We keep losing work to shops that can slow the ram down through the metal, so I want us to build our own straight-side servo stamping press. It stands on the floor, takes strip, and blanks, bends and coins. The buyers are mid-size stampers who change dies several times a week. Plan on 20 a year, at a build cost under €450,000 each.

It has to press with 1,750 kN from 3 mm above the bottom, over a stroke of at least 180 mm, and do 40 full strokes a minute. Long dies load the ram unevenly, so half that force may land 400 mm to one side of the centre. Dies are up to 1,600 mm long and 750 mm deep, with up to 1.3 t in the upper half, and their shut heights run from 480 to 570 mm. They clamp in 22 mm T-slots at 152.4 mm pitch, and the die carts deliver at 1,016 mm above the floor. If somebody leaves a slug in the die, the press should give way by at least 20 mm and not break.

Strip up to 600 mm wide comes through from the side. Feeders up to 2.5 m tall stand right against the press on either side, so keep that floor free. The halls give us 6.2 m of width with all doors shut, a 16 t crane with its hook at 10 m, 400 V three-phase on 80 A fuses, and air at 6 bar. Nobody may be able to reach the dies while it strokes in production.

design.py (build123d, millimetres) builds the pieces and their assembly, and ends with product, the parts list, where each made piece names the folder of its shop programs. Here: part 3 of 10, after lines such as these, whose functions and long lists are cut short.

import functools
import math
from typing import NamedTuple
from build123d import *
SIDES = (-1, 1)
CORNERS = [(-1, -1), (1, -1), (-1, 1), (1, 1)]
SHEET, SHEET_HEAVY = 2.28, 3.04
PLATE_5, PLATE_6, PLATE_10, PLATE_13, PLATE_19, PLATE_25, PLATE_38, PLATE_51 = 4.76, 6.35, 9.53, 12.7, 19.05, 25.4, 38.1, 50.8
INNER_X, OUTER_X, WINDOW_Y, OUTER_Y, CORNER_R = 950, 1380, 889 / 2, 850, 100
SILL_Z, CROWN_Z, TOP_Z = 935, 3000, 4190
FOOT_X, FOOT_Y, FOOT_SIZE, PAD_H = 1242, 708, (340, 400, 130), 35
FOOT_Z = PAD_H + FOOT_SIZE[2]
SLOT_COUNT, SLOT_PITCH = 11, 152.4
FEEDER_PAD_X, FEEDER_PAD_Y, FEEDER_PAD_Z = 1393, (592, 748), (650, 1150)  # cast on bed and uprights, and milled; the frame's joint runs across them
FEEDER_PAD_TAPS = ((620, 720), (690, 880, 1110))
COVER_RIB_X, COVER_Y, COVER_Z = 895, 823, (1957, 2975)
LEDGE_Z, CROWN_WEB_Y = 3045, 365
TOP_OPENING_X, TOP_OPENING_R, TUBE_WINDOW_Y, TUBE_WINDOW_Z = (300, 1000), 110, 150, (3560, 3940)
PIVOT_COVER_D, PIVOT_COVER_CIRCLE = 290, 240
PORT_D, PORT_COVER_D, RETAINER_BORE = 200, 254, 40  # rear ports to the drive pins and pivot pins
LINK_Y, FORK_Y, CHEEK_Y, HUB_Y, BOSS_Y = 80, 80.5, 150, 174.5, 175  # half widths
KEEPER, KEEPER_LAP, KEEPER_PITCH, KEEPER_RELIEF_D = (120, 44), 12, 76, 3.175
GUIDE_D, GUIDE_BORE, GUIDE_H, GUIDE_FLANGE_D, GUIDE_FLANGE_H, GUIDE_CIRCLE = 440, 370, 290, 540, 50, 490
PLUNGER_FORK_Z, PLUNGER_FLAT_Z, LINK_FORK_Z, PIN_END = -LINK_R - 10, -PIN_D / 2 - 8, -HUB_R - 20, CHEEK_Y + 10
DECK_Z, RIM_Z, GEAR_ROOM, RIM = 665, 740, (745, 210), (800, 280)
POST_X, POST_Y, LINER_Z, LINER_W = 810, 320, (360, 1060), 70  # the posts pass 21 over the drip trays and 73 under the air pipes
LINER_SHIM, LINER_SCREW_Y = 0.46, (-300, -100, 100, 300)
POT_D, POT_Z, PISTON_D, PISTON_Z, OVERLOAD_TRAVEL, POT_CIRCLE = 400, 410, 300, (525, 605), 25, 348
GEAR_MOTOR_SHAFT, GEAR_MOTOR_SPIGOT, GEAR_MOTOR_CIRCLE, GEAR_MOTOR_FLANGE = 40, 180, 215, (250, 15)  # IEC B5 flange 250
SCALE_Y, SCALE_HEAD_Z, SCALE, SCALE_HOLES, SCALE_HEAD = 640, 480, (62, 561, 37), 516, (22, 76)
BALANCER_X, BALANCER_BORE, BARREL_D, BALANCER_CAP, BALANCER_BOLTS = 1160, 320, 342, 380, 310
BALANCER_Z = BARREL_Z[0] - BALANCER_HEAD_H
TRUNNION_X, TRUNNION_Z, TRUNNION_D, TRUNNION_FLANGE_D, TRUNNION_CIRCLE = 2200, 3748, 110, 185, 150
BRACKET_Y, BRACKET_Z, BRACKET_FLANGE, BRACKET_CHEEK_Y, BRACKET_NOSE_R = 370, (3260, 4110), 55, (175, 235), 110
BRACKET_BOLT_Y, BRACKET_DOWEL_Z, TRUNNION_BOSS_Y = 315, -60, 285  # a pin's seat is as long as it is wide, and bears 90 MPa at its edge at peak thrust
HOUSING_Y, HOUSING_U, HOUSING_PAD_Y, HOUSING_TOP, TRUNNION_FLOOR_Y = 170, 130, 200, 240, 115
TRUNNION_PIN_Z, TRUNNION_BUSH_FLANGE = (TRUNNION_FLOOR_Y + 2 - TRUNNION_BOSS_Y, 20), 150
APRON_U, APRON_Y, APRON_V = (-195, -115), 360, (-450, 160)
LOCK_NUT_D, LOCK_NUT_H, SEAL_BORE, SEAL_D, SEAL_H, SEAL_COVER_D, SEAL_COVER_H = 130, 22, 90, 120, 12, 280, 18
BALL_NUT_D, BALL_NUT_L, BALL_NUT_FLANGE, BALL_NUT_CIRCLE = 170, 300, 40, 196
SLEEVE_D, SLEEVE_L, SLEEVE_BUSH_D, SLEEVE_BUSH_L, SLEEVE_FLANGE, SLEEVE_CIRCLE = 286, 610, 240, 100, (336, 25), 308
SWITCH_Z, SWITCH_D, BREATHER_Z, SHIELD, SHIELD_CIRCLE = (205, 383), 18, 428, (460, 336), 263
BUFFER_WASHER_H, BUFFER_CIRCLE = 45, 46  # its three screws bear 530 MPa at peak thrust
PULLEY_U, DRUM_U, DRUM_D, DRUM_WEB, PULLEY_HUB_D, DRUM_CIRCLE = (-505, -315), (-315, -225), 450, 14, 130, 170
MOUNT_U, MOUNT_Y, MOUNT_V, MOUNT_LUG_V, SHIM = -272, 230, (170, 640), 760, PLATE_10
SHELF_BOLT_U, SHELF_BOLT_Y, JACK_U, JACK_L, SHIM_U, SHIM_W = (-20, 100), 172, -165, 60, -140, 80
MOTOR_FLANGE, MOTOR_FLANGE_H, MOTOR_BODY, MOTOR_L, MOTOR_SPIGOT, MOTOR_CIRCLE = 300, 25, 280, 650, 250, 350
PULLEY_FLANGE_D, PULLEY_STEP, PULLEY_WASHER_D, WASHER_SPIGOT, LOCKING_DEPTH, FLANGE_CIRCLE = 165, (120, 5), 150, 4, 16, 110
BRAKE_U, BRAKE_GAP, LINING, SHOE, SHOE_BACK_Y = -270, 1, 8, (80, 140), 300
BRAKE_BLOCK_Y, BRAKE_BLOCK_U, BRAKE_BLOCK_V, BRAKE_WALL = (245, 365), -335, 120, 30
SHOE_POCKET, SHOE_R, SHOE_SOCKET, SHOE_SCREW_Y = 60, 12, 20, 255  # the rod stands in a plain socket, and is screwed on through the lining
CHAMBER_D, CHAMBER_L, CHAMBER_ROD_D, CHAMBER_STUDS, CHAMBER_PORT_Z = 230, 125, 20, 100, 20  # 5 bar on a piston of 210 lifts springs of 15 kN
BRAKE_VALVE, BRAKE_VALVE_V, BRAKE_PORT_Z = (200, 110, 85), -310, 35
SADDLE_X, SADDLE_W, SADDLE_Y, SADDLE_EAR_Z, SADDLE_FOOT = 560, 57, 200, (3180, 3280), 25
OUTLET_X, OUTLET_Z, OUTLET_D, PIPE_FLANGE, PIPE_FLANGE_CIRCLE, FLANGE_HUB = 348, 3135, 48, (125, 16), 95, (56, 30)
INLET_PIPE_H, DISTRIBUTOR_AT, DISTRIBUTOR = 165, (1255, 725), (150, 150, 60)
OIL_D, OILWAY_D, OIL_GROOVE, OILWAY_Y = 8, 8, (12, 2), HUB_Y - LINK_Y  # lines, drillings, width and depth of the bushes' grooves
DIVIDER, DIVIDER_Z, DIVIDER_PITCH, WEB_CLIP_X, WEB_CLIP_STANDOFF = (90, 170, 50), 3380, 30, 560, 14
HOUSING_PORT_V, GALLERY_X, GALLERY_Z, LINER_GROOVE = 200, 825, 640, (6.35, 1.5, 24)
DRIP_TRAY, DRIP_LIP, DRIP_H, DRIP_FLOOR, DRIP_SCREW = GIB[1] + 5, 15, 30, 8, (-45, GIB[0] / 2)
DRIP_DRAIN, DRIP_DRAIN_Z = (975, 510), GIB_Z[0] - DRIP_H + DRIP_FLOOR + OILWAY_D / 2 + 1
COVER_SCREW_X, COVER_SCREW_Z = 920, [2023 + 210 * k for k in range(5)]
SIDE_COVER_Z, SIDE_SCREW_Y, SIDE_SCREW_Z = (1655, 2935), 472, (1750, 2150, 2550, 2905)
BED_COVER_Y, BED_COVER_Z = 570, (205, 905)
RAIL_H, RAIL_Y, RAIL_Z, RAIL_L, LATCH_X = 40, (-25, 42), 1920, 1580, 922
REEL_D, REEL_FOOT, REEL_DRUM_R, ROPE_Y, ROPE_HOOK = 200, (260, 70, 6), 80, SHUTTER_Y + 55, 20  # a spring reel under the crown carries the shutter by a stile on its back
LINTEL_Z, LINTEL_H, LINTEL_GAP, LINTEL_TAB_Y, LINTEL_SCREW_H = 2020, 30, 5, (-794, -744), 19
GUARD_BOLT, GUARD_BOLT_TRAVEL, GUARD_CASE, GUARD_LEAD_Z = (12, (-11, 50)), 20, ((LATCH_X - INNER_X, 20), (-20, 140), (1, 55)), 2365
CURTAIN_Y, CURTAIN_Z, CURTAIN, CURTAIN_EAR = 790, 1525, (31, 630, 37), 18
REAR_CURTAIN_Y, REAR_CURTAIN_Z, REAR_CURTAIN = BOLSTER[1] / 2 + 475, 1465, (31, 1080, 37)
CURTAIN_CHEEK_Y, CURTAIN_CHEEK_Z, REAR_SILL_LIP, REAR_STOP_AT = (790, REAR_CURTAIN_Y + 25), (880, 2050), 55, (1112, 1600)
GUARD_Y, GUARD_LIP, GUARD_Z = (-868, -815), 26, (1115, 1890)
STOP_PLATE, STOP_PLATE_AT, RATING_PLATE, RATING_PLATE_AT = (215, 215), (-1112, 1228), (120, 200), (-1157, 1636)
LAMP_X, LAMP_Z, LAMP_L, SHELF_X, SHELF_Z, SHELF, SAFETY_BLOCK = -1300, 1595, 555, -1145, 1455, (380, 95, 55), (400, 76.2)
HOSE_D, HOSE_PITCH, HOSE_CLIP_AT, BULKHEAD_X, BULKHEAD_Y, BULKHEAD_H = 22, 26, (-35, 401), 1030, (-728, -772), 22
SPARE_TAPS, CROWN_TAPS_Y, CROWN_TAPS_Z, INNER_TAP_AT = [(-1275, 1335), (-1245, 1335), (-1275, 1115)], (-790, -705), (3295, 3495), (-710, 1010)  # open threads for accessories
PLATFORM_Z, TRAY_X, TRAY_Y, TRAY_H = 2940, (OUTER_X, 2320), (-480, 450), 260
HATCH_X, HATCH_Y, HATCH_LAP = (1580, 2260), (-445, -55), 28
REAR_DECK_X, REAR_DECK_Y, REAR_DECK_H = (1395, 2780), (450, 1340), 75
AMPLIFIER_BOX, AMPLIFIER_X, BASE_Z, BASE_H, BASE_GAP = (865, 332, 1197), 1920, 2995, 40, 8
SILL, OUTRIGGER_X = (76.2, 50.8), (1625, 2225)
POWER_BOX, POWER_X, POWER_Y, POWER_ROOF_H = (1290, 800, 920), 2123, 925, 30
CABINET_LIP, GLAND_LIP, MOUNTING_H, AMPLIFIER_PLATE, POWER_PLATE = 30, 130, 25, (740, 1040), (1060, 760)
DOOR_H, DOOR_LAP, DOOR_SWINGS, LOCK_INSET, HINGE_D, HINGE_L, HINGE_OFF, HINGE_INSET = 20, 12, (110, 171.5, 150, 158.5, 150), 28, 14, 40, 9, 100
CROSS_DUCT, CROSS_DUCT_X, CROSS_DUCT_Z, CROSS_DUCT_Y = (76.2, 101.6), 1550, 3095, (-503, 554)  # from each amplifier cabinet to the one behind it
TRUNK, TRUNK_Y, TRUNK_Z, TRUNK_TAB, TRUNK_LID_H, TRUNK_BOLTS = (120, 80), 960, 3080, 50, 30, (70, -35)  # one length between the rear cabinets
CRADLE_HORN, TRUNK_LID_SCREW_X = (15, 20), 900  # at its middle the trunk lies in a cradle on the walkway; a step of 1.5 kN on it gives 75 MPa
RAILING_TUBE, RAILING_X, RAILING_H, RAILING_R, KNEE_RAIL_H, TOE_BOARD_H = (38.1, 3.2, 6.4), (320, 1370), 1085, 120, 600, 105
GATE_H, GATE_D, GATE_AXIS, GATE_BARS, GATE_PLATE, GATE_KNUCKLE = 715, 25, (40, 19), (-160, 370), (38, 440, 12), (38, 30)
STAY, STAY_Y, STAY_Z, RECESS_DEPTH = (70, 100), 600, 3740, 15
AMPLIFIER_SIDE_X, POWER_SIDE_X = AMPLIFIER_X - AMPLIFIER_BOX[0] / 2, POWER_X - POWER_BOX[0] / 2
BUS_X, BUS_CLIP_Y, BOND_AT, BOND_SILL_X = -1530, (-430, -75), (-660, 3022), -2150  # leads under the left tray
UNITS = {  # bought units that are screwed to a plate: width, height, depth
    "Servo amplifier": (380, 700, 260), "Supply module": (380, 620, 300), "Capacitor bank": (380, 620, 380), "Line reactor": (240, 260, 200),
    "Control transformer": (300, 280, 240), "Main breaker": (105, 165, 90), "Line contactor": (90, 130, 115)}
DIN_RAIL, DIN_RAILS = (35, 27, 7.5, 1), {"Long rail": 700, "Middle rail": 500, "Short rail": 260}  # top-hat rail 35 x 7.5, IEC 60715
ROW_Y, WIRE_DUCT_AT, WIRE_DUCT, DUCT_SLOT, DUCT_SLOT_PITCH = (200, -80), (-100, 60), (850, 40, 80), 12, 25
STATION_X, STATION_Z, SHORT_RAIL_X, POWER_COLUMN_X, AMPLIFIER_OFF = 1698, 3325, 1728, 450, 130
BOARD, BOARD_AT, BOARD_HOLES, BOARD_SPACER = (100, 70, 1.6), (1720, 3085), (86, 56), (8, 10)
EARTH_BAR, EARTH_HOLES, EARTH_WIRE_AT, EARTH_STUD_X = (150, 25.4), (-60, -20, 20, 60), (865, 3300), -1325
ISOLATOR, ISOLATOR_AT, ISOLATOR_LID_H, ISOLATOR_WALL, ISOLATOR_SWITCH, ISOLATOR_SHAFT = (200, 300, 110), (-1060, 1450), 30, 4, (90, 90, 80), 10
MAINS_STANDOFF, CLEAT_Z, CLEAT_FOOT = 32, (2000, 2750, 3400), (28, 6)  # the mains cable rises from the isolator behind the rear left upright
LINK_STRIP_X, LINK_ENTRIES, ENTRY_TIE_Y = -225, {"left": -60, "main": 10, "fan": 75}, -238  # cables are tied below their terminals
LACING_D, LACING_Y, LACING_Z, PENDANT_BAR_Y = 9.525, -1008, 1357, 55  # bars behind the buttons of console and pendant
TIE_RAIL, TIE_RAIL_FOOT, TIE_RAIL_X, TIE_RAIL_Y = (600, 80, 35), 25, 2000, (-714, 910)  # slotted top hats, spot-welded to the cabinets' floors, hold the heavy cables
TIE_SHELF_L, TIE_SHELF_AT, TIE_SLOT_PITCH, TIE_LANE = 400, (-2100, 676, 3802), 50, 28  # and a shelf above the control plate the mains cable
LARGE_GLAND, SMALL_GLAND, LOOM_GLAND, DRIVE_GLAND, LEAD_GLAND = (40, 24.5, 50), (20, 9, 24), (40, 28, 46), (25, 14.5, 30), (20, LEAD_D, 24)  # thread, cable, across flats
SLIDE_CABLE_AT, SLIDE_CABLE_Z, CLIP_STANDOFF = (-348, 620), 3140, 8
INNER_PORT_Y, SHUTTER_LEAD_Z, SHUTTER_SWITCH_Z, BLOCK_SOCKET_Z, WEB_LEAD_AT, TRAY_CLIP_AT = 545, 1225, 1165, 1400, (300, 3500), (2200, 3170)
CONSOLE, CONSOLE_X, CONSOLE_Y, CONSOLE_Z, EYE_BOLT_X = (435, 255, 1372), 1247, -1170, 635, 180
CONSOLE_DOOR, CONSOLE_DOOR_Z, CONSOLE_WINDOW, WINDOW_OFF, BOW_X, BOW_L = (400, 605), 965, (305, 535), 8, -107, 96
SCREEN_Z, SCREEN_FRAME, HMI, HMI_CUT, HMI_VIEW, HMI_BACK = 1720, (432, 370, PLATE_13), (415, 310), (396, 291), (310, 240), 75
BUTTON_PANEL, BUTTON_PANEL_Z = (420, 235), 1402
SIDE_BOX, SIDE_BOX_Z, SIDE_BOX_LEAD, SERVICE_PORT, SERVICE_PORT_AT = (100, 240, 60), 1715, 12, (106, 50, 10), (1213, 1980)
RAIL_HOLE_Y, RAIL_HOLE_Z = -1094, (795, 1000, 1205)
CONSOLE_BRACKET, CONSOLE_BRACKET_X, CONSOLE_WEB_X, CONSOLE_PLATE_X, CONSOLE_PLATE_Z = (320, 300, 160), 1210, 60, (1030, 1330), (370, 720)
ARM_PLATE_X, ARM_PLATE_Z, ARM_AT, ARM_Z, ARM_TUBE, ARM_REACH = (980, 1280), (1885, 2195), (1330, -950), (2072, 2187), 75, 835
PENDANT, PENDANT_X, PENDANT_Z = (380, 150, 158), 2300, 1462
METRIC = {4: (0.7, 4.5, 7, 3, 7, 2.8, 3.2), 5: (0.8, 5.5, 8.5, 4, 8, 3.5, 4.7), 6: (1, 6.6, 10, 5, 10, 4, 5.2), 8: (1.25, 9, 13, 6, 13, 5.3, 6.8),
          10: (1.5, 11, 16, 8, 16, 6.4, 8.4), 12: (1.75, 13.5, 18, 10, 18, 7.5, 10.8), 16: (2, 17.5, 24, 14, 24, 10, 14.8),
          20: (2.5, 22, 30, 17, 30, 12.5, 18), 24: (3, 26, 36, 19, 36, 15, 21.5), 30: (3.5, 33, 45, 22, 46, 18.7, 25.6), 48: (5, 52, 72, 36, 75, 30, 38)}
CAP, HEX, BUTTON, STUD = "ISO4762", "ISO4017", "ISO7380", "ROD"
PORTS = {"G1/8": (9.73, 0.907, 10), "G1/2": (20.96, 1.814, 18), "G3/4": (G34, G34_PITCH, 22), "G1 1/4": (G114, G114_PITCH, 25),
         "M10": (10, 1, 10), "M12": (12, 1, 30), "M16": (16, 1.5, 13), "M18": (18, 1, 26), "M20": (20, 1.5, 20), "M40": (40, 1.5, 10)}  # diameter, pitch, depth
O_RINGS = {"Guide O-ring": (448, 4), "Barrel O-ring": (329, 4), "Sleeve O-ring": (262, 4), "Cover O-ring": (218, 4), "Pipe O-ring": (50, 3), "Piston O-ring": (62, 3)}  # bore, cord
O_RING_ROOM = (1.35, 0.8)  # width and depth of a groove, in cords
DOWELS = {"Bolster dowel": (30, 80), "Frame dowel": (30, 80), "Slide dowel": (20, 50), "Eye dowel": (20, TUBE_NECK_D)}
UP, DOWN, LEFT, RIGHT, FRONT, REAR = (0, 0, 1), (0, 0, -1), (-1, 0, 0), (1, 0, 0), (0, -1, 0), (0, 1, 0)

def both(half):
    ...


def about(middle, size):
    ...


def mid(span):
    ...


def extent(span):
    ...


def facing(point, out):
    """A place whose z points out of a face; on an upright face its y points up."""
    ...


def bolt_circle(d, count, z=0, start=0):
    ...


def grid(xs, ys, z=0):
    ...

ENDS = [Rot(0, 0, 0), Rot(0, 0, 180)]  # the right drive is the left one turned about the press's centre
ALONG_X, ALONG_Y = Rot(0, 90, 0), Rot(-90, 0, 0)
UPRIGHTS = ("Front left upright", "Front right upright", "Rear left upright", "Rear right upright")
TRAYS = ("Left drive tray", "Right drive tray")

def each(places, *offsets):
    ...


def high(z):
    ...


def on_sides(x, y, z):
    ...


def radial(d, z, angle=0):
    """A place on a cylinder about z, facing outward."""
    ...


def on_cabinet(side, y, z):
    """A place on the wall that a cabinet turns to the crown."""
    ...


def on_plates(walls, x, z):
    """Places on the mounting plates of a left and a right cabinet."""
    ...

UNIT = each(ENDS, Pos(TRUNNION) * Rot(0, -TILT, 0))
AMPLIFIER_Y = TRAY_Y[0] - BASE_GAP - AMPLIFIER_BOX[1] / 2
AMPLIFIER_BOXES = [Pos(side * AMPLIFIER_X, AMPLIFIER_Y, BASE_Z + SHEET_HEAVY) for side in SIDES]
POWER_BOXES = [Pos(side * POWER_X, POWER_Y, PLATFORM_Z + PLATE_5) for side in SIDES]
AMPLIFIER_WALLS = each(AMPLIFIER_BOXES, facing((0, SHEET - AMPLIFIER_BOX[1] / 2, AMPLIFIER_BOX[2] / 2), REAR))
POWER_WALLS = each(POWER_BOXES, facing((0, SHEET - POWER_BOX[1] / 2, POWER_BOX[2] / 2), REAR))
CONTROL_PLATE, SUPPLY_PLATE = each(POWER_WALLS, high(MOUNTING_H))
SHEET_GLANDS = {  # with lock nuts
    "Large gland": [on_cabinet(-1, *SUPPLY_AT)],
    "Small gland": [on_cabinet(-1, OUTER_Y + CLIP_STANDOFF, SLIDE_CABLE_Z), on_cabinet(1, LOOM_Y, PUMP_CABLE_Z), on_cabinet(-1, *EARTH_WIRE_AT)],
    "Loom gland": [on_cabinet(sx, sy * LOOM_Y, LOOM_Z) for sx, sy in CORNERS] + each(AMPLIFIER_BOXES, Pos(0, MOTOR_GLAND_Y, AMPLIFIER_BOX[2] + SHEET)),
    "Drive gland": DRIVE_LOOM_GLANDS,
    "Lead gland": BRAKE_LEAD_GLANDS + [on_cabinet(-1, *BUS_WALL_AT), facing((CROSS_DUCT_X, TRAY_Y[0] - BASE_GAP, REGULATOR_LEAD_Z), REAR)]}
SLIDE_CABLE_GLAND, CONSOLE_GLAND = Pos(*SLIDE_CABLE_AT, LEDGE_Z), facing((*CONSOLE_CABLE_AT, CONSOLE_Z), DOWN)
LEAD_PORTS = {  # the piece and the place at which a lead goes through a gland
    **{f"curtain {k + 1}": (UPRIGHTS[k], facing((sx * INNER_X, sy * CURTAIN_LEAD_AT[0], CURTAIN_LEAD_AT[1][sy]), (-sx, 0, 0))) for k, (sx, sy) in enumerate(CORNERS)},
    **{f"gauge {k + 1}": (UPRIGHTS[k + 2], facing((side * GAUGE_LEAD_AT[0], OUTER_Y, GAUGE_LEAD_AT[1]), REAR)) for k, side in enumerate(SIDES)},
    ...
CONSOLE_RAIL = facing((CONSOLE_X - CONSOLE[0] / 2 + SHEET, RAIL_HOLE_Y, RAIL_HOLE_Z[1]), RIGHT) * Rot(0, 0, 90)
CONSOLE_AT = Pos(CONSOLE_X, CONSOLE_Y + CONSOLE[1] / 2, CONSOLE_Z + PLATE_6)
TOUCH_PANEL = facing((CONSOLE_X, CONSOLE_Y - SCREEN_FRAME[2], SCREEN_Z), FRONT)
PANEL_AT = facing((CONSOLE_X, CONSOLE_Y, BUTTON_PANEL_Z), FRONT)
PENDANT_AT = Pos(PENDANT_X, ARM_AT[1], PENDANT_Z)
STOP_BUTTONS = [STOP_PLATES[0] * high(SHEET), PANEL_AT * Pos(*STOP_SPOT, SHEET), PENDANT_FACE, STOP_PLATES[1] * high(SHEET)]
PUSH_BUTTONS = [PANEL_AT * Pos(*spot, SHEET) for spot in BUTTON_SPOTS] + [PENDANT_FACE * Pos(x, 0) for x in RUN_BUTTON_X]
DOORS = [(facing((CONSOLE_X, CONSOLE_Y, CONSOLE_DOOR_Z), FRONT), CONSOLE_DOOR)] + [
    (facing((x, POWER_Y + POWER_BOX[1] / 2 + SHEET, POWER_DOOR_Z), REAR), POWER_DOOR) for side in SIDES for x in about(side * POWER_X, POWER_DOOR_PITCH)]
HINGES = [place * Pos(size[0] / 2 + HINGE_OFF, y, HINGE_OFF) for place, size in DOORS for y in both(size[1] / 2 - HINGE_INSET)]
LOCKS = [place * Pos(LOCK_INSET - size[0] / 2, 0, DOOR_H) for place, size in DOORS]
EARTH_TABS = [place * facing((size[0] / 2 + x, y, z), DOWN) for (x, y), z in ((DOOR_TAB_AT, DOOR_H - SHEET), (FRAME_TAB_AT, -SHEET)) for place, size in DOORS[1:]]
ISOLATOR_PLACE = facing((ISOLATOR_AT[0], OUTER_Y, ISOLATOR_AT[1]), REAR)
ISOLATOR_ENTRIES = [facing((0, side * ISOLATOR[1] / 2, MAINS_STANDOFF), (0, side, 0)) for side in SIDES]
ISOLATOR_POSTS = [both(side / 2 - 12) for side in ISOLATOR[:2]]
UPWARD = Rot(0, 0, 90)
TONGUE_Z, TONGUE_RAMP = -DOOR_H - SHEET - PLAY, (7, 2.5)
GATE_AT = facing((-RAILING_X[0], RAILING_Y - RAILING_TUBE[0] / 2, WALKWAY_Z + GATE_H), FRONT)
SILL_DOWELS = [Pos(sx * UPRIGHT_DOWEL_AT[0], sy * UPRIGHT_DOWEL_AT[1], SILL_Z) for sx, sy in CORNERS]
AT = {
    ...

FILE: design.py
    "Gate hinge": [GATE_AT],
    "Gate": [GATE_AT],
    "Left power shell": POWER_BOXES[:1],
    "Right power shell": POWER_BOXES[1:],
    "Power roof": each(POWER_BOXES, high(POWER_BOX[2])),
    "Power door frame": each(POWER_BOXES, facing((0, POWER_BOX[1] / 2, POWER_BOX[2] / 2), REAR)),
    "Left power plate": POWER_WALLS[:1],
    "Right power plate": POWER_WALLS[1:],
    "Tie rail": [Pos(side * TIE_RAIL_X, y, boxes[0].position.Z + TIE_RAIL[2]) for y, boxes in zip(TIE_RAIL_Y, (AMPLIFIER_BOXES, POWER_BOXES)) for side in SIDES],
    "Tie shelf": [Pos(*TIE_SHELF_AT)],
    "Power door": [place for place, size in DOORS[1:]],
    "Power door seal": [place for place, size in DOORS[1:]],
    "Cabinet stay": [Pos(side * (OUTER_X - RECESS_DEPTH), STAY_Y, STAY_Z) * Rot(0, 90 - 90 * side, 0) for side in SIDES],
    "Cross duct": [Pos(x, 0, CROSS_DUCT_Z) for x in both(CROSS_DUCT_X)],
    "Cable trunk": [Pos(0, TRUNK_Y, TRUNK_Z)],
    "Trunk lid": [Pos(0, TRUNK_Y, TRUNK_Z + TRUNK[1])],
    "Filter fan": [on_cabinet(sx, *at) for at in ((AMPLIFIER_Y, 3450), (1190, 3300)) for sx in SIDES],
    "Outlet filter": [on_cabinet(sx, *at) for at in ((AMPLIFIER_Y, 3980), (900, 3620)) for sx in SIDES],
    "Hinge pin half": HINGES,
    "Hinge socket half": HINGES,
    "Lock body": LOCKS,
    "Lock insert": LOCKS,
    "Lock tongue": each(LOCKS, high(TONGUE_Z)),
    # electrics
    "Isolator case": [ISOLATOR_PLACE],
    "Isolator lid": [ISOLATOR_PLACE * high(ISOLATOR[2])],
    "Isolator handle": [ISOLATOR_PLACE * high(ISOLATOR[2] + ISOLATOR_LID_H)],
    "Mains cleat": [facing((ISOLATOR_AT[0], OUTER_Y, z), REAR) * UPWARD for z in CLEAT_Z],
    "Earth tab": EARTH_TABS,
    "Main breaker": [CONTROL_PLATE * Pos(POWER_COLUMN_X, 270)],
    "Line contactor": [CONTROL_PLATE * Pos(POWER_COLUMN_X, y) for y in (30, -170)],
    "Earth bar": [CONTROL_PLATE * Pos(POWER_COLUMN_X, -355)],
    "Control transformer": [CONTROL_PLATE * Pos(200, -170)],
    "Long rail": [CONTROL_PLATE * Pos(-170, ROW_Y[0])],
    "Middle rail": [CONTROL_PLATE * Pos(-275, ROW_Y[1]), CONSOLE_RAIL],
    "Short rail": on_plates(AMPLIFIER_WALLS, SHORT_RAIL_X, STATION_Z) + [SUPPLY_PLATE * Pos(POWER_X - SHORT_RAIL_X, ROW_Y[1])],
    "Wire duct": [CONTROL_PLATE * Pos(*WIRE_DUCT_AT)],
    **{name: [CONTROL_PLATE * Pos(x, ROW_Y[row]) for x in xs] for name, row, *xs in (
        ("Press controller", 0, -350), ("Safety relay", 0, -150), ("Control supply", 0, -50), ("Branch breaker", 0, 75, 150),
        ("Terminal strip", 1, -425, LINK_STRIP_X), ("Reversing starter", 1, -75))},
    "Line reactor": [SUPPLY_PLATE * Pos(395, 210)],
    "Supply module": [SUPPLY_PLATE * Pos(70, 35)],
    "Capacitor bank": [SUPPLY_PLATE * Pos(-330, 35)],
    "Pump starter": [SUPPLY_PLATE * Pos(300, ROW_Y[1])],
    "Servo amplifier": [wall * Pos(-side * AMPLIFIER_OFF, 0, MOUNTING_H) for side, wall in zip(SIDES, AMPLIFIER_WALLS)],
    "Field station": on_plates(AMPLIFIER_WALLS, STATION_X, STATION_Z) + [SUPPLY_PLATE * Pos(POWER_X - STATION_X, ROW_Y[1]), CONSOLE_RAIL],
    "Load board": each(on_plates(POWER_WALLS, *BOARD_AT), high(BOARD_SPACER[1])),
    "Board spacer": each(on_plates(POWER_WALLS, *BOARD_AT), *map(Pos, grid(*[both(side / 2) for side in BOARD_HOLES]))),
    **SHEET_GLANDS,
    "Large gland": SHEET_GLANDS["Large gland"] + each([ISOLATOR_PLACE], *ISOLATOR_ENTRIES),
    "Small gland": SHEET_GLANDS["Small gland"] + [SLIDE_CABLE_GLAND, CONSOLE_GLAND],
    "Lead gland": SHEET_GLANDS["Lead gland"] + [place for casting, place in LEAD_PORTS.values()],
    **{f"{name} nut": each(places, high(-SHEET)) for name, places in SHEET_GLANDS.items()},
    "Cable clip": [facing((x, OUTER_Y, SLIDE_CABLE_Z), REAR) for x in (-1020, -1330)],
    "Lead clip": [facing((x, TRAY_Y[0] + PLATE_6, TRAY_CLIP_AT[1]), REAR) for x in both(TRAY_CLIP_AT[0])] + [facing((WEB_LEAD_AT[0], CROWN_WEB_Y, WEB_LEAD_AT[1]), REAR)]
                 + [facing((BUS_X, y, PLATFORM_Z), DOWN) * Rot(0, 0, 90) for y in BUS_CLIP_Y],
    # console and pendant
    "Console plate": [facing((mid(CONSOLE_PLATE_X), -OUTER_Y, mid(CONSOLE_PLATE_Z)), FRONT)],
    "Console bracket": [Pos(CONSOLE_BRACKET_X, -OUTER_Y - PLATE_13 - CONSOLE_BRACKET[1] / 2, CONSOLE_Z)],
    "Console bracket sole": [Pos(CONSOLE_BRACKET_X, -OUTER_Y - PLATE_13 - CONSOLE_BRACKET[1] / 2, CONSOLE_Z - CONSOLE_BRACKET[2])],
    "Console bracket end": [facing((CONSOLE_BRACKET_X, -OUTER_Y - PLATE_13 - CONSOLE_BRACKET[1], CONSOLE_Z - CONSOLE_BRACKET[2] / 2), FRONT)],
    "Console floor": [CONSOLE_AT * high(-PLATE_6)],
    "Console shell": [CONSOLE_AT],
    "Lacing bar": [Pos(CONSOLE_X, LACING_Y, LACING_Z) * ALONG_X],
    "Console roof": [CONSOLE_AT * high(CONSOLE[2])],
    "Console lid": [CONSOLE_AT * facing((0, CONSOLE[1] / 2, CONSOLE[2] / 2), REAR)],
    "Console eye bolt": [CONSOLE_AT * Pos(x, 0, CONSOLE[2] + PLATE_6) * Rot(0, 0, -45) for x in both(EYE_BOLT_X)],
    "Console door": [DOORS[0][0]],
    "Console door seal": [DOORS[0][0]],
    "Console window": [DOORS[0][0] * Pos(WINDOW_OFF, 0, DOOR_H - SHEET)],
    "Window handle": [DOORS[0][0] * Pos(BOW_X, 0, DOOR_H - SHEET)],
    "Screen frame": [facing((CONSOLE_X, CONSOLE_Y, SCREEN_Z), FRONT)],
    "Touch panel housing": [TOUCH_PANEL],
    "Touch panel screen": [TOUCH_PANEL],
    "Touch panel clamp": [TOUCH_PANEL * end * Pos(x, HMI_CUT[1] / 2, -HMI_BACK) for end in ENDS for x in both(100)],
    "Service port": [facing((SERVICE_PORT_AT[0], CONSOLE_Y, SERVICE_PORT_AT[1]), FRONT)],

    "Button panel": [PANEL_AT],
    "Push button": PUSH_BUTTONS,
    "Stop button body": STOP_BUTTONS,
    "Stop button head": STOP_BUTTONS,
    "Push button contacts": PUSH_BUTTONS,
    "Stop button contacts": STOP_BUTTONS,
    "Lock nut": each(LOCKS, high(-SHEET)),
    "Clamp switch box": [facing((CONSOLE_X + (CONSOLE[0] + SIDE_BOX[0]) / 2, CONSOLE_Y + SIDE_BOX[2], SIDE_BOX_Z), FRONT)],
    "Arm wall joint": [Pos(*ARM_AT, ARM_Z[0])],
    "Pendant arm": [Pos(*ARM_AT, ARM_Z[0])],
    "Pendant shell": [PENDANT_AT],
    "Pendant lacing bar": [PENDANT_AT * Pos(0, PENDANT_BAR_Y, PENDANT[2] / 2) * ALONG_X],
    "Pendant roof": [PENDANT_AT * high(PENDANT[2])],
    "Pendant floor": [PENDANT_AT * high(-SHEET)],
    "Pendant lid": [PENDANT_AT * facing((0, PENDANT[1] / 2, PENDANT[2] / 2), REAR)],
}


# ---------------------------------------------------------------- fastenings

class Screws(NamedTuple):
    """A set of screws: the pieces that they pass over their grip, the pieces tapped for them, the depth of a counterbore, and a wall that is tapped through."""
    standard: str
    d: int
    length: int
    grip: float
    through: list
    into: list
    places: list
    sink: float = 0
    wall: float = 0


def held(piece, into, standard, d, length, grip, points, out=UP, sink=0, also=(), wall=0):
    """The screws of every copy of a piece, their heads at points of that piece."""
    return Screws(standard, d, length, grip, [piece, *also], into, each(AT[piece], *[facing(p, out) for p in points]), sink, wall)


def lid_points(box, height, rows):
    return grid(both(box[0] / 2 - 18), [(height - 50) * (k / (rows - 1) - 0.5) for k in range(rows)], SHEET)


def unit_points(name):
    corners = grid(both(UNITS[name][0] / 2 - 25), both(UNITS[name][1] / 2 + 12), 3)
    return corners if UNITS[name][0] > 200 else corners[::3]  # breaker and contactors have two screws, corner to corner


DECK_BOLT_Z, STUD_END = PLATFORM_Z + 42, 25
CHEEK_HOLES = grid([mid((CURTAIN_CHEEK_Y[0], OUTER_Y))], (1030, 1830), PLATE_6)
PLATES = ["Amplifier plate", "Left power plate", "Right power plate"]
DIN_RAIL_HOLES = (both(200), [z - RAIL_HOLE_Z[1] for z in RAIL_HOLE_Z], both(110))
AMPLIFIER_LID = (AMPLIFIER_BOX[0] - GLAND_LIP + CABINET_LIP, AMPLIFIER_BOX[2] - BASE_H)
SCREWS = {  # cap screws are of class 12.9 and bolts of 10.9; those on crown, slide and drives are set with thread locker, and all pipe threads with sealant
    "Foot screw": Screws(CAP, 24, 120, 85, ["Right-hand foot", "Left-hand foot"], ["Bed"],
                         [facing((sx * 1290, sy * y, FOOT_Z - 85), DOWN) for sx, sy in CORNERS for y in (660, 770)], 45),
    "Bolster screw": held("Bolster", ["Bed"], CAP, 30, 220, 175, grid(both(850), both(345), 175), sink=55),
    "Gib screw": held("Gib", UPRIGHTS, CAP, 20, 90, 62, grid([0], (-430, 0, 430), 62), sink=23),
    "Drip tray screw": held("Drip tray", ["Gib"], CAP, 8, 45, DRIP_H, [(*DRIP_SCREW, -DRIP_H), (*DRIP_SCREW[::-1], -DRIP_H)], DOWN),
    "Load gauge screw": held("Load gauge", UPRIGHTS, CAP, 8, 25, 10, grid([0], both(42), 10)),
    "Crown lid screw": held("Crown lid", ["Crown"], HEX, 10, 25, PLATE_6, grid(both(extent(TOP_OPENING_X) / 2 - TOP_OPENING_R - 40), both(BOSS_Y + 25), PLATE_6)[::3]),
    "Pivot cover screw": Screws(CAP, 12, 35, 12.4, ["Pivot cover", "Pivot retainer"], ["Crown"],
                                [place * Pos(point) for name, count in (("Pivot cover", 6), ("Pivot retainer", 3)) for place in AT[name]
                                 for point in bolt_circle(PIVOT_COVER_CIRCLE, count, 12.4)], 13),
    "Pivot pin screw": held("Pivot retainer", ["Pivot pin"], HEX, 16, 50, PLATE_25, grid(both(50), [0], PLATE_25)),
    "Port cover screw": held("Port cover", ["Crown"], HEX, 8, 20, PLATE_6, bolt_circle(PORT_D + 30, 3, PLATE_6, 90)),
    "Guide screw": held("Plunger guide", ["Crown"], CAP, 20, 80, GUIDE_FLANGE_H, bolt_circle(GUIDE_CIRCLE, 4, -GUIDE_FLANGE_H, 45), DOWN),
    "Keeper screw": held("Keeper", ["Triangular link", "Plunger"], HEX, 12, 30, PLATE_13, grid(both(KEEPER_PITCH / 2), [4], PLATE_13)),
    "Slide plate screw": held("Slide plate", ["Slide"], CAP, 24, 100, 62, grid([SLOT_PITCH * k for k in (-4.5, -1.5, 1.5, 4.5)], both(385), 33), DOWN, 33),
    "Liner screw": held("Slide liner", ["Slide"], CAP, 6, 20, 5 + LINER_SHIM, grid([0], LINER_SCREW_Y, 5), sink=8, also=["Liner shim"]),
    "Stop ring screw": held("Stop ring", ["Slide"], CAP, 24, 280, DECK_Z - POT_Z - 25, bolt_circle(POT_CIRCLE, 12, DECK_Z - PISTON_Z[1] - 25, 15),
                            sink=25, also=["Overload cylinder"]),  # tightened to 260 kN each; the piston pries at each with 218
    "Point cap screw": held("Point cap", ["Slide"], CAP, 24, 90, PLATE_51, grid(both(220), both(245), PLATE_51)),
    "Gear cover screw": held("Gear cover", ["Slide"], CAP, 12, 40, PLATE_19, grid(both(220), both(245), PLATE_19)),
    "Adjusting motor screw": held("Adjusting motor case", ["Gear cover"], HEX, 12, 30, GEAR_MOTOR_FLANGE[1], bolt_circle(GEAR_MOTOR_CIRCLE, 4, GEAR_MOTOR_FLANGE[1], 45)),
    "Overload pump screw": held("Overload pump", ["Slide"], CAP, 10, 30, 12, grid(both(165), both(100), 12)),
    "Scale screw": held("Scale housing", UPRIGHTS, CAP, 6, 50, SCALE[2], grid([0], both(SCALE_HOLES / 2), SCALE[2])),
    "Scale head screw": Screws(CAP, 6, 16, PLATE_5, ["Scale bracket"], ["Scale head"], each(AT["Scale head"], *[Pos(0, y, SCALE[2] + PLATE_5) for y in both(20)])),
    "Scale bracket screw": held("Scale bracket", ["Slide"], CAP, 8, 20, PLATE_5, [(-50, PLATE_5, z) for z in both(20)], REAR),
    "Balancer stud": held("Balancer head", ["Crown"], STUD, 20, 650, CROWN_Z - BALANCER_Z + STUD_END,
                          grid(both(BALANCER_BOLTS / 2), both(BALANCER_BOLTS / 2), -STUD_END), DOWN, also=["Balancer cap"]),
    "Drive bracket bolt": held("Drive bracket", ["Crown"], HEX, 30, 100, BRACKET_FLANGE,
                               [(TRUNNION_X - OUTER_X - BRACKET_FLANGE, y, z) for y in both(BRACKET_BOLT_Y) for z in (-420, -180, 60, 300)], LEFT),
    "Trunnion screw": held("Trunnion pin", ["Drive bracket"], CAP, 16, 50, TRUNNION_PIN_Z[1], bolt_circle(TRUNNION_CIRCLE, 2, TRUNNION_PIN_Z[1])),
    "Seal cover screw": held("Seal cover", ["Bearing housing"], CAP, 10, 35, SEAL_COVER_H, bolt_circle(SEAL_COVER_D - 32, 4, SEAL_COVER_H, 45)),
    "Ball nut screw": held("Ball nut", ["Push tube"], CAP, 12, 50, BALL_NUT_FLANGE - 13, bolt_circle(BALL_NUT_CIRCLE, 8, 13), DOWN, 13),
    "Sleeve screw": held("Guide sleeve", ["Bearing housing"], CAP, 12, 45, SLEEVE_FLANGE[1], bolt_circle(SLEEVE_CIRCLE, 6, SLEEVE_FLANGE[1], 30)),
    "Shield screw": held("Splash shield", ["Guide sleeve"], BUTTON, 6, 16, SHEET_HEAVY, bolt_circle(SHIELD_CIRCLE, 3, SHEET_HEAVY, 60)),
    "Pulley bolt": held("Pulley washer", ["Ball screw"], HEX, 16, 45, PLATE_13 + WASHER_SPIGOT + 1, grid(both(21), [0], PLATE_13)),
    "Buffer bolt": held("Buffer washer", ["Ball screw"], CAP, 20, 80, BUFFER_WASHER_H, bolt_circle(BUFFER_CIRCLE, 3, BUFFER_WASHER_H)),
    "Drum screw": held("Brake drum", ["Screw pulley"], CAP, 16, 50, DRUM_WEB, bolt_circle(DRUM_CIRCLE, 6, DRUM_WEB)),
    "Motor shelf bolt": held("Motor shelf", ["Bearing housing"], HEX, 20, 80, PLATE_38 + SHIM, grid(SHELF_BOLT_U, both(SHELF_BOLT_Y), PLATE_38)),
    "Jack screw": Screws(HEX, 16, JACK_L, JACK_L - SHIM - PLATE_38, [], ["Motor shelf"], each(UNIT, *[Pos(JACK_U, y, HOUSING_TOP + JACK_L) for y in both(SHELF_BOLT_Y)]), wall=PLATE_38),
    "Flange screw": held("Outer flange", ["Motor pulley"], CAP, 6, 16, PLATE_5, bolt_circle(FLANGE_CIRCLE, 3, PLATE_5)),
    "Servo motor screw": held("Servo motor case", ["Motor plate"], CAP, 20, 55, MOTOR_FLANGE_H, bolt_circle(MOTOR_CIRCLE, 4, MOTOR_FLANGE_H, 45)),
    "Brake plate bolt": held("Brake plate", ["Bearing housing"], HEX, 16, 45, PLATE_19, grid(both(310), [-340], PLATE_19)),
    "Brake bracket screw": held("Brake bracket", ["Bearing housing"], CAP, 16, 150, APRON_U[0] - BRAKE_BLOCK_U - 17,
                                [(BRAKE_BLOCK_U - BRAKE_U + 17, y, z) for y in both(96) for z in (30, 85)], LEFT, 17, ["Brake plate"]),
    "Brake chamber screw": held("Brake bracket", ["Brake chamber"], CAP, 12, 45, BRAKE_WALL, grid([0], both(CHAMBER_STUDS / 2), extent(BRAKE_BLOCK_Y) - BRAKE_WALL), DOWN,
                                extent(BRAKE_BLOCK_Y) - BRAKE_WALL - SHOE_POCKET),
    "Shoe screw": held("Brake shoe", ["Brake chamber rod"], CAP, 10, 40, SHOE_BACK_Y - SHOE_SOCKET - SHOE_SCREW_Y, [(0, 0, SHOE_SCREW_Y)], DOWN, 22),
    "Brake valve screw": held("Brake valve", ["Brake plate"], CAP, 8, 25, 10, grid([0], both(BRAKE_VALVE[1] / 2 + 10), 10), wall=PLATE_19),
    "Saddle bolt": held("Tank saddle", ["Crown"], HEX, 16, 50, SADDLE_FOOT, grid([0], both(SADDLE_Y - 27), SADDLE_FOOT)),
    "Pipe flange bolt": held("Pipe flange", ["Tank outlet"], HEX, 12, 30, PIPE_FLANGE[1], bolt_circle(PIPE_FLANGE_CIRCLE, 4, PIPE_FLANGE[1], 45)),
    "Port flange screw": held("Port flange", ["Balancer head"], CAP, 10, 30, PLATE_13, grid(both(42), [0], PLATE_13)),
    "Regulator screw": held("Balancer regulator", ["Crown"], CAP, 8, 20, 6, [(-41, 50, 6), (41, -50, 6)]),
    "Hose clip screw": held("Tank hose clip", ["Crown"], BUTTON, 5, 10, 2, grid([0], both(HOSE_D / 2 + 9.5), 2)),
    "Valve bracket bolt": held("Valve bracket", ["Bed"], HEX, 10, 25, PLATE_10, grid([-824], (705, 740), PLATE_10)),
    "Clamp valve screw": held("Die clamp valve", ["Valve bracket"], CAP, 6, 16, 8, grid(both(68), [-30], 8), wall=PLATE_10),
    "Hose clamp screw": held("Hose clamp", ["Bed"], CAP, 6, 65, 54, grid([0], both(36), 54)),
    "Manifold screw": held("Air outlet manifold", UPRIGHTS, CAP, 8, 55, 40, grid(both(90), [0], 40)),
    "Service unit screw": held("Air service unit", UPRIGHTS, CAP, 8, 20, 4, grid(both(135), both(65), 4)[::3]),
    "Distributor screw": held("Air distributor", ["Crown"], CAP, 10, 80, DISTRIBUTOR[2], [(-60, 60, DISTRIBUTOR[2]), (60, -60, DISTRIBUTOR[2])]),
    "Divider screw": held("Oil divider", ["Crown"], CAP, 6, 60, DIVIDER[2], grid([0], both(DIVIDER[1] / 2 - 12), DIVIDER[2])),
    "Line clip screw": Screws(BUTTON, 6, 12, 2, ["Air clip", "Oil clip"], ["Crown"], each(AT["Air clip"] + AT["Oil clip"], Pos(0, -20, 2))),
    "Lubrication unit bolt": held("Lubrication unit", ["Bed"], HEX, 10, 25, 6, grid(both(90), both(255), 6)[::3]),
    "Slide cover screw": held("Slide cover", UPRIGHTS, BUTTON, 8, 16, SHEET, grid(both(COVER_SCREW_X), [z - mid(COVER_Z) for z in COVER_SCREW_Z], SHEET)),
    "Side cover screw": held("Side cover", UPRIGHTS, BUTTON, 8, 16, SHEET, grid(both(SIDE_SCREW_Y), [z - mid(SIDE_COVER_Z) for z in SIDE_SCREW_Z], SHEET)),
    "Bed cover screw": held("Bed cover", ["Bed"], BUTTON, 6, 12, SHEET, grid(both(BED_COVER_Y - 25), both(310), SHEET)),
    "Rail screw": held("Shutter rail", UPRIGHTS, CAP, 6, 45, RAIL_H - 7, grid((-720, 0, 720), [RAIL_Y[1] - 12], RAIL_H - 7), sink=7),
    "Reel screw": held("Spring reel", ["Crown"], CAP, 10, 25, REEL_FOOT[2], grid(both(REEL_FOOT[0] / 2 - 14), [0], REEL_FOOT[2])),
    "Lintel screw": Screws(BUTTON, 8, 16, SHEET, ["Shutter lintel"], UPRIGHTS, [facing((side * (INNER_X - SHEET), mid(LINTEL_TAB_Y), LINTEL_Z + LINTEL_SCREW_H), (-side, 0, 0)) for side in SIDES]),
    "Guard lock screw": held("Guard lock case", UPRIGHTS, CAP, 6, 60, extent(GUARD_CASE[0]), grid([GUARD_CASE[0][1]], (25, 120), mid(GUARD_CASE[2])), RIGHT),
    "Curtain screw": held("Light curtain", UPRIGHTS, CAP, 6, 16, 3, grid([0], both(CURTAIN[1] / 2 + CURTAIN_EAR), 3)),
    "Rear curtain screw": held("Rear light curtain", [], CAP, 6, 10, 3, grid([0], both(REAR_CURTAIN[1] / 2 + CURTAIN_EAR), 3)),
    "Cheek screw": Screws(BUTTON, 8, 20, PLATE_6, [], UPRIGHTS, [facing((side * (INNER_X - PLATE_6), y, z), (-side, 0, 0)) for side in SIDES for y, z, face in CHEEK_HOLES]),
    "Guard screw": held("Curtain guard", UPRIGHTS, BUTTON, 6, 12, SHEET_HEAVY, [(-SHEET_HEAVY, extent(GUARD_Y) - 14, z) for z in both(350)], LEFT),
    "Stop plate screw": held("Stop plate", UPRIGHTS, BUTTON, 6, 12, SHEET, grid(both(STOP_PLATE[0] / 2 - 14), both(STOP_PLATE[1] / 2 - 14), SHEET)),
    "Rating plate screw": held("Rating plate", UPRIGHTS, BUTTON, 4, 10, SHEET, grid(both(RATING_PLATE[0] / 2 - 8), both(RATING_PLATE[1] / 2 - 8), SHEET)),
    "Lamp screw": held("Die lamp", UPRIGHTS, CAP, 6, 16, 6, grid(both(34), [0], 6)),
    "Hook screw": held("Cord hook", UPRIGHTS, BUTTON, 8, 20, PLATE_6, grid((0, 22), [0], PLATE_6)),
    "Shelf screw": held("Block shelf", UPRIGHTS, BUTTON, 8, 16, SHEET_HEAVY, [(x, -SHEET_HEAVY, 18 - SHELF[2]) for x in both(160)], FRONT),
    "Tray bolt": held("Tray end plate", ["Crown"], HEX, 16, 40, PLATE_13, grid(both(400), (-20, 90), PLATE_13)),
    "Hatch screw": held("Tray hatch", TRAYS, BUTTON, 6, 10, SHEET, grid(*[both(extent(span) / 2 - HATCH_LAP / 2) for span in (HATCH_X, HATCH_Y)], SHEET), wall=PLATE_6),
    "Deck bolt": Screws(HEX, 12, 30, PLATE_6 + PLATE_5, [*TRAYS, "Left deck", "Right deck"], [],
                        [facing((side * mid(TRAY_X) + x, TRAY_Y[1] - PLATE_6, DECK_BOLT_Z), FRONT) for side in SIDES for x in both(240)]),
    "Walkway joint bolt": Screws(HEX, 12, 30, 2 * PLATE_5, ["Walkway", "Left deck", "Right deck"], [],
                                 [facing((side * (REAR_DECK_X[0] - PLATE_5), y, DECK_BOLT_Z), (-side, 0, 0)) for side in SIDES for y in (920, 1270)]),
    "Walkway bolt": Screws(HEX, 12, 30, PLATE_5, ["Walkway"], UPRIGHTS, [facing((side * x, OUTER_Y + PLATE_5, DECK_BOLT_Z - 7), REAR) for side in SIDES for x in (1000, 1240)]),
    "Gate bolt": Screws(HEX, 8, 50, RAILING_TUBE[0], ["Hand rail"], ["Gate hinge"], [GATE_AT * facing((0, y, -RAILING_TUBE[0]), DOWN) for y in both(165)], wall=GATE_PLATE[2]),
    "Amplifier lid screw": held("Amplifier lid", ["Left amplifier shell", "Right amplifier shell"], BUTTON, 5, 10, SHEET, lid_points(AMPLIFIER_LID, AMPLIFIER_BOX[2] - 400, 3), wall=SHEET),
    "Amplifier roof screw": Screws(BUTTON, 5, 8, SHEET, ["Left amplifier shell", "Right amplifier shell"], ["Amplifier roof"],
                                   each(AT["Amplifier roof"], *[place for y in both(100) for place in on_sides(AMPLIFIER_BOX[0] / 2, y, -16)]), wall=SHEET),
    "Stay bolt": held("Cabinet stay", ["Crown"], HEX, 12, 30, PLATE_10, [(PLATE_10, STAY[0] - 20, z) for z in both(28)], RIGHT),
    "Trunk screw": Screws(BUTTON, 5, 10, SHEET, ["Cable trunk"], ["Left power shell", "Right power shell"],
                          [on_cabinet(side, y, TRUNK_Z + TRUNK_BOLTS[1]) * high(SHEET) for side in SIDES for y in about(TRUNK_Y, TRUNK_BOLTS[0])], wall=SHEET),
    "Trunk lid screw": Screws(BUTTON, 5, 8, SHEET, ["Trunk lid"], ["Cable trunk"],
                              each(AT["Trunk lid"], *[facing((sx * TRUNK_LID_SCREW_X, sy * (TRUNK[0] / 2 + SHEET), 12 - TRUNK_LID_H), (0, sy, 0)) for sx, sy in CORNERS]), wall=SHEET),
    "Unit screw": Screws(CAP, 6, 10, 3, [*UNITS], PLATES, [place * Pos(point) for name in UNITS for place in AT[name] for point in unit_points(name)], wall=SHEET_HEAVY),
    "DIN rail screw": Screws(BUTTON, 5, 8, DIN_RAIL[3], [*DIN_RAILS], [*PLATES, "Console shell"],
                             [place * Pos(x, 0, DIN_RAIL[3]) for name, xs in zip(DIN_RAILS, DIN_RAIL_HOLES) for place in AT[name] for x in xs], wall=SHEET_HEAVY),
    "Wire duct screw": held("Wire duct", PLATES, BUTTON, 5, 8, 2, grid(both(350), [0], 2), wall=SHEET_HEAVY),
    "Earth bolt": held("Earth bar", [], HEX, 8, 20, PLATE_6 + SHEET_HEAVY, grid(EARTH_HOLES, [0], PLATE_6), also=PLATES),
    "Isolator screw": held("Isolator case", UPRIGHTS, CAP, 6, 16, ISOLATOR_WALL, grid(*[both(side / 2 - 38) for side in ISOLATOR[:2]], ISOLATOR_WALL)[::3]),
    "Isolator lid screw": held("Isolator lid", ["Isolator case"], CAP, 5, 35, ISOLATOR_LID_H - 6, grid(*ISOLATOR_POSTS, ISOLATOR_LID_H - 6), sink=6),
    "Cleat screw": held("Mains cleat", ["Crown", *UPRIGHTS], CAP, 8, 20, CLEAT_FOOT[1], [(0, -CLEAT_FOOT[0], CLEAT_FOOT[1])]),
    "Frame earth stud": Screws(HEX, 8, 16, 0, [], ["Crown"], [facing((EARTH_STUD_X, OUTER_Y, EARTH_WIRE_AT[1]), REAR)]),
    "Bond screw": Screws(BUTTON, 5, 6, 0, [], ["Amplifier base", "Cabinet sill"],
                         [facing((-AMPLIFIER_SIDE_X - AMPLIFIER_BOX[0] - BASE_GAP, *BOND_AT), LEFT), facing((BOND_SILL_X, TRAY_Y[0] - SILL[0], BASE_Z - SILL[1] / 2), FRONT)], wall=PLATE_5),
    "Board screw": held("Load board", PLATES, CAP, 4, 16, BOARD[2] + BOARD_SPACER[1], grid(*[both(side / 2) for side in BOARD_HOLES], BOARD[2]), wall=SHEET_HEAVY),
    "Lead clip screw": held("Lead clip", ["Crown", *TRAYS], BUTTON, 6, 8, 2, [(0, -20, 2)]),
    "Cable clip screw": held("Cable clip", ["Crown"], BUTTON, 5, 10, 2, grid([0], both(SMALL_GLAND[1] / 2 + 9.5), 2)),
    "Tongue screw": held("Lock tongue", ["Lock insert"], HEX, 6, 12, 4, [(0, 0, -4)], DOWN),
    "Console plate bolt": held("Console plate", ["Bed"], HEX, 12, 35, PLATE_13, grid((-100, 60), both(140), PLATE_13)),
    "Console floor bolt": held("Console bracket", ["Console floor"], HEX, 10, 16, PLATE_6, grid((-125, 15), (-110, 50), -PLATE_6), DOWN, wall=PLATE_6),
    "Console lid screw": held("Console lid", ["Console shell"], BUTTON, 5, 10, SHEET, lid_points(CONSOLE, CONSOLE[2], 4), wall=SHEET),
    "Screen frame screw": Screws(BUTTON, 5, 10, SHEET, ["Console shell"], ["Screen frame"], each(AT["Screen frame"], *[facing(p, DOWN) for p in grid(both(150), both(168), -SHEET)])),
    "Touch panel screw": held("Touch panel clamp", ["Touch panel housing"], BUTTON, 4, 10, 2, [(0, -14, -2)], DOWN),
    "Button panel screw": held("Button panel", ["Console shell"], BUTTON, 5, 10, SHEET, grid(both(BUTTON_PANEL[0] / 2 - 12), both(BUTTON_PANEL[1] / 2 - 12), SHEET), wall=SHEET),
    "Service port screw": held("Service port", ["Console shell"], BUTTON, 4, 8, 3, grid(both(SERVICE_PORT[0] / 2 - 6), [0], 3), wall=SHEET),
    "Window handle screw": Screws(BUTTON, 4, 10, 4, ["Console window"], ["Window handle"], each(AT["Window handle"], *[facing((0, y, -4), DOWN) for y in both(BOW_L / 2)])),
    "Switch box screw": Screws(BUTTON, 5, 10, SHEET, ["Console shell"], ["Clamp switch box"],
                               each(AT["Clamp switch box"], *[facing((-SIDE_BOX[0] / 2 - SHEET, y, SIDE_BOX[2] / 2), LEFT) for y in both(90)])),
    "Arm bolt": Screws(HEX, 12, 35, 14, ["Arm wall joint"], UPRIGHTS, [facing((x, -OUTER_Y - 14, z), FRONT) for x in (1005, 1085) for z in about(mid(ARM_PLATE_Z), 240)]),
    "Pendant roof screw": held("Pendant roof", ["Pendant arm"], CAP, 6, 16, PLATE_5, grid(about(ARM_AT[0] + ARM_REACH - PENDANT_X, 60), both(30)), DOWN),
    "Pendant lid screw": held("Pendant lid", ["Pendant shell"], BUTTON, 5, 10, SHEET, lid_points(PENDANT, PENDANT[2], 2), wall=SHEET),
}
AT |= {name: screws.places for name, screws in SCREWS.items()}
AT |= {nut: [place for bolt in bolts for place in each(AT[bolt], facing((0, 0, -SCREWS[bolt].grip), DOWN))]
       for nut, *bolts in (("Deck nut", "Deck bolt", "Walkway joint bolt"), ("Earth nut", "Earth bolt"))}
AT["Balancer stud nut"] = each(AT["Balancer stud"], high(-STUD_END))

# Sets of the same screw, which stand as one item in the parts list.
ITEMS = {"Panel screw": ["Button panel screw", "Console lid screw", "Screen frame screw", "Switch box screw", "Pendant lid screw", "Amplifier lid screw", "Trunk screw",
                         "Hose clip screw", "Cable clip screw"],
         "Cabinet screw": ["Amplifier roof screw", "Trunk lid screw", "DIN rail screw", "Wire duct screw"],
         "Large cover screw": ["Slide cover screw", "Side cover screw", "Shelf screw", "Lintel screw"],
         "Small cover screw": ["Bed cover screw", "Guard screw", "Stop plate screw", "Line clip screw"],
         "Long cover screw": ["Cheek screw", "Hook screw"],
         "Mounting screw": ["Regulator screw", "Service unit screw", "Scale bracket screw", "Cleat screw"],
         "Small mounting screw": ["Pendant roof screw", "Isolator screw", "Clamp valve screw", "Curtain screw", "Scale head screw", "Lamp screw"],
         "Platform bolt": ["Deck bolt", "Walkway joint bolt", "Walkway bolt", "Stay bolt"],
         "Console bolt": ["Arm bolt", "Console plate bolt"]}
AT |= {item: [place for name in sets for place in AT[name]] for item, sets in ITEMS.items()}
ITEM_OF = {name: (item, sum(len(AT[one]) for one in sets[:k])) for item, sets in ITEMS.items() for k, name in enumerate(sets)}  # and the copies before the set's first


def screws_in(piece, box, screws, depths):
    """The screws of a set that run within a piece's box at one of the depths, in the piece's coordinates."""
    found = {}
    for copy in AT[piece]:
        for place in each([copy.inverse()], *screws.places):
            points = [(place * high(-depth)).position for depth in depths]
            if any(all(low < c < top for low, c, top in zip(box.min, point, box.max)) for point in points):
                found[tuple(round(c + 0.01) for c in place.position)] = place
    return list(found.values())


# ---------------------------------------------------------------- drillings

class Hole(NamedTuple):
    """A hole that goes in against the z of its place. With a pitch it is tapped; a seat (diameter, height) is counterbored down to the place."""
    place: Location
    d: float
    depth: float
    pitch: float = 0
    seat: tuple = ()
    reamed: bool = False


def tapped(d, points, out=UP, depth=0):
    return [Hole(facing(point, out), d, depth or 2 * d, METRIC[d][0]) for point in points]


def port(size, place, way=(), depth=0, seat=()):
    """A threaded port, and the way (diameter, depth) that is drilled on behind it."""
    d, pitch, usual = PORTS[size]
    return [Hole(place, d, depth or usual, pitch, seat)] + ([Hole(place, *way)] if way else [])


def ports(size, places, **more):
    return [hole for place in places for hole in port(size, place, **more)]


def dowel_holes(name, x, z, out, room=0):
    d, length = DOWELS[name]
    return [Hole(facing((at, 0, z), out), d, length / 2 + room, reamed=True) for at in both(x)]


def frame_dowel_holes(places, room=0):
    d, length = DOWELS["Frame dowel"]
    return [Hole(place, d, length / 2 + room, reamed=True) for place in places]


def pin_oilways(d):
    """In from the link's cheek, along the axis, and out to the bush; the plug's thread also takes a puller."""
    return [*tapped(16, [(0, 0, PIN_END)], depth=28), Hole(high(PIN_END), 10, PIN_END + 6), Hole(radial(d, OILWAY_Y, -90), OILWAY_D, d / 2), Hole(radial(d, 0), OILWAY_D, d / 2)]


def feeder_pad_taps(sx, sy, levels):
    return tapped(12, [(sx * FEEDER_PAD_X, sy * y, z) for y in FEEDER_PAD_TAPS[0] for z in levels], (sx, 0, 0))


def upright_holes(sx, sy):
    """Threads for accessories and lifting eyes, the dowel hole, and the drain of the drip tray."""
    x, y = sx * DRIP_DRAIN[0], sy * DRIP_DRAIN[1]
    spare = {(-1, -1): tapped(8, [(at, -OUTER_Y, z) for at, z in SPARE_TAPS], FRONT), (1, -1): tapped(16, [(INNER_X, *INNER_TAP_AT)], LEFT)}.get((sx, sy), [])
    return [*spare, *feeder_pad_taps(sx, sy, FEEDER_PAD_TAPS[1][2:]),
            *tapped(24, [(sx * 1020, sy * 780, CROWN_Z), (sx * 1310, sy * 515, CROWN_Z)], depth=42), *frame_dowel_holes([SILL_DOWELS[CORNERS.index((sx, sy))] * Rot(180, 0, 0)], 5),
            Hole(facing((x, y, SILL_Z), DOWN), 16, DRIP_DRAIN_Z + 6 - SILL_Z), Hole(facing((sx * INNER_X, y, DRIP_DRAIN_Z), (-sx, 0, 0)), OILWAY_D, DRIP_DRAIN[0] - INNER_X)]


LEDGE_H = LEDGE_Z - CROWN_Z
PIPE_RING_SEAT = (O_RINGS["Pipe O-ring"][0] + 2 * O_RINGS["Pipe O-ring"][1], O_RING_ROOM[1] * O_RINGS["Pipe O-ring"][1])
LINER_FEED = Pos(0, GALLERY_Z - mid(LINER_Z))
HOLES = {  # besides those for SCREWS; a plain thread takes a lifting eye unless its comment says otherwise
    "Right-hand foot": tapped(16, [(0, 0, FOOT_SIZE[2])]),
    "Left-hand foot": tapped(16, [(0, 0, FOOT_SIZE[2])]),
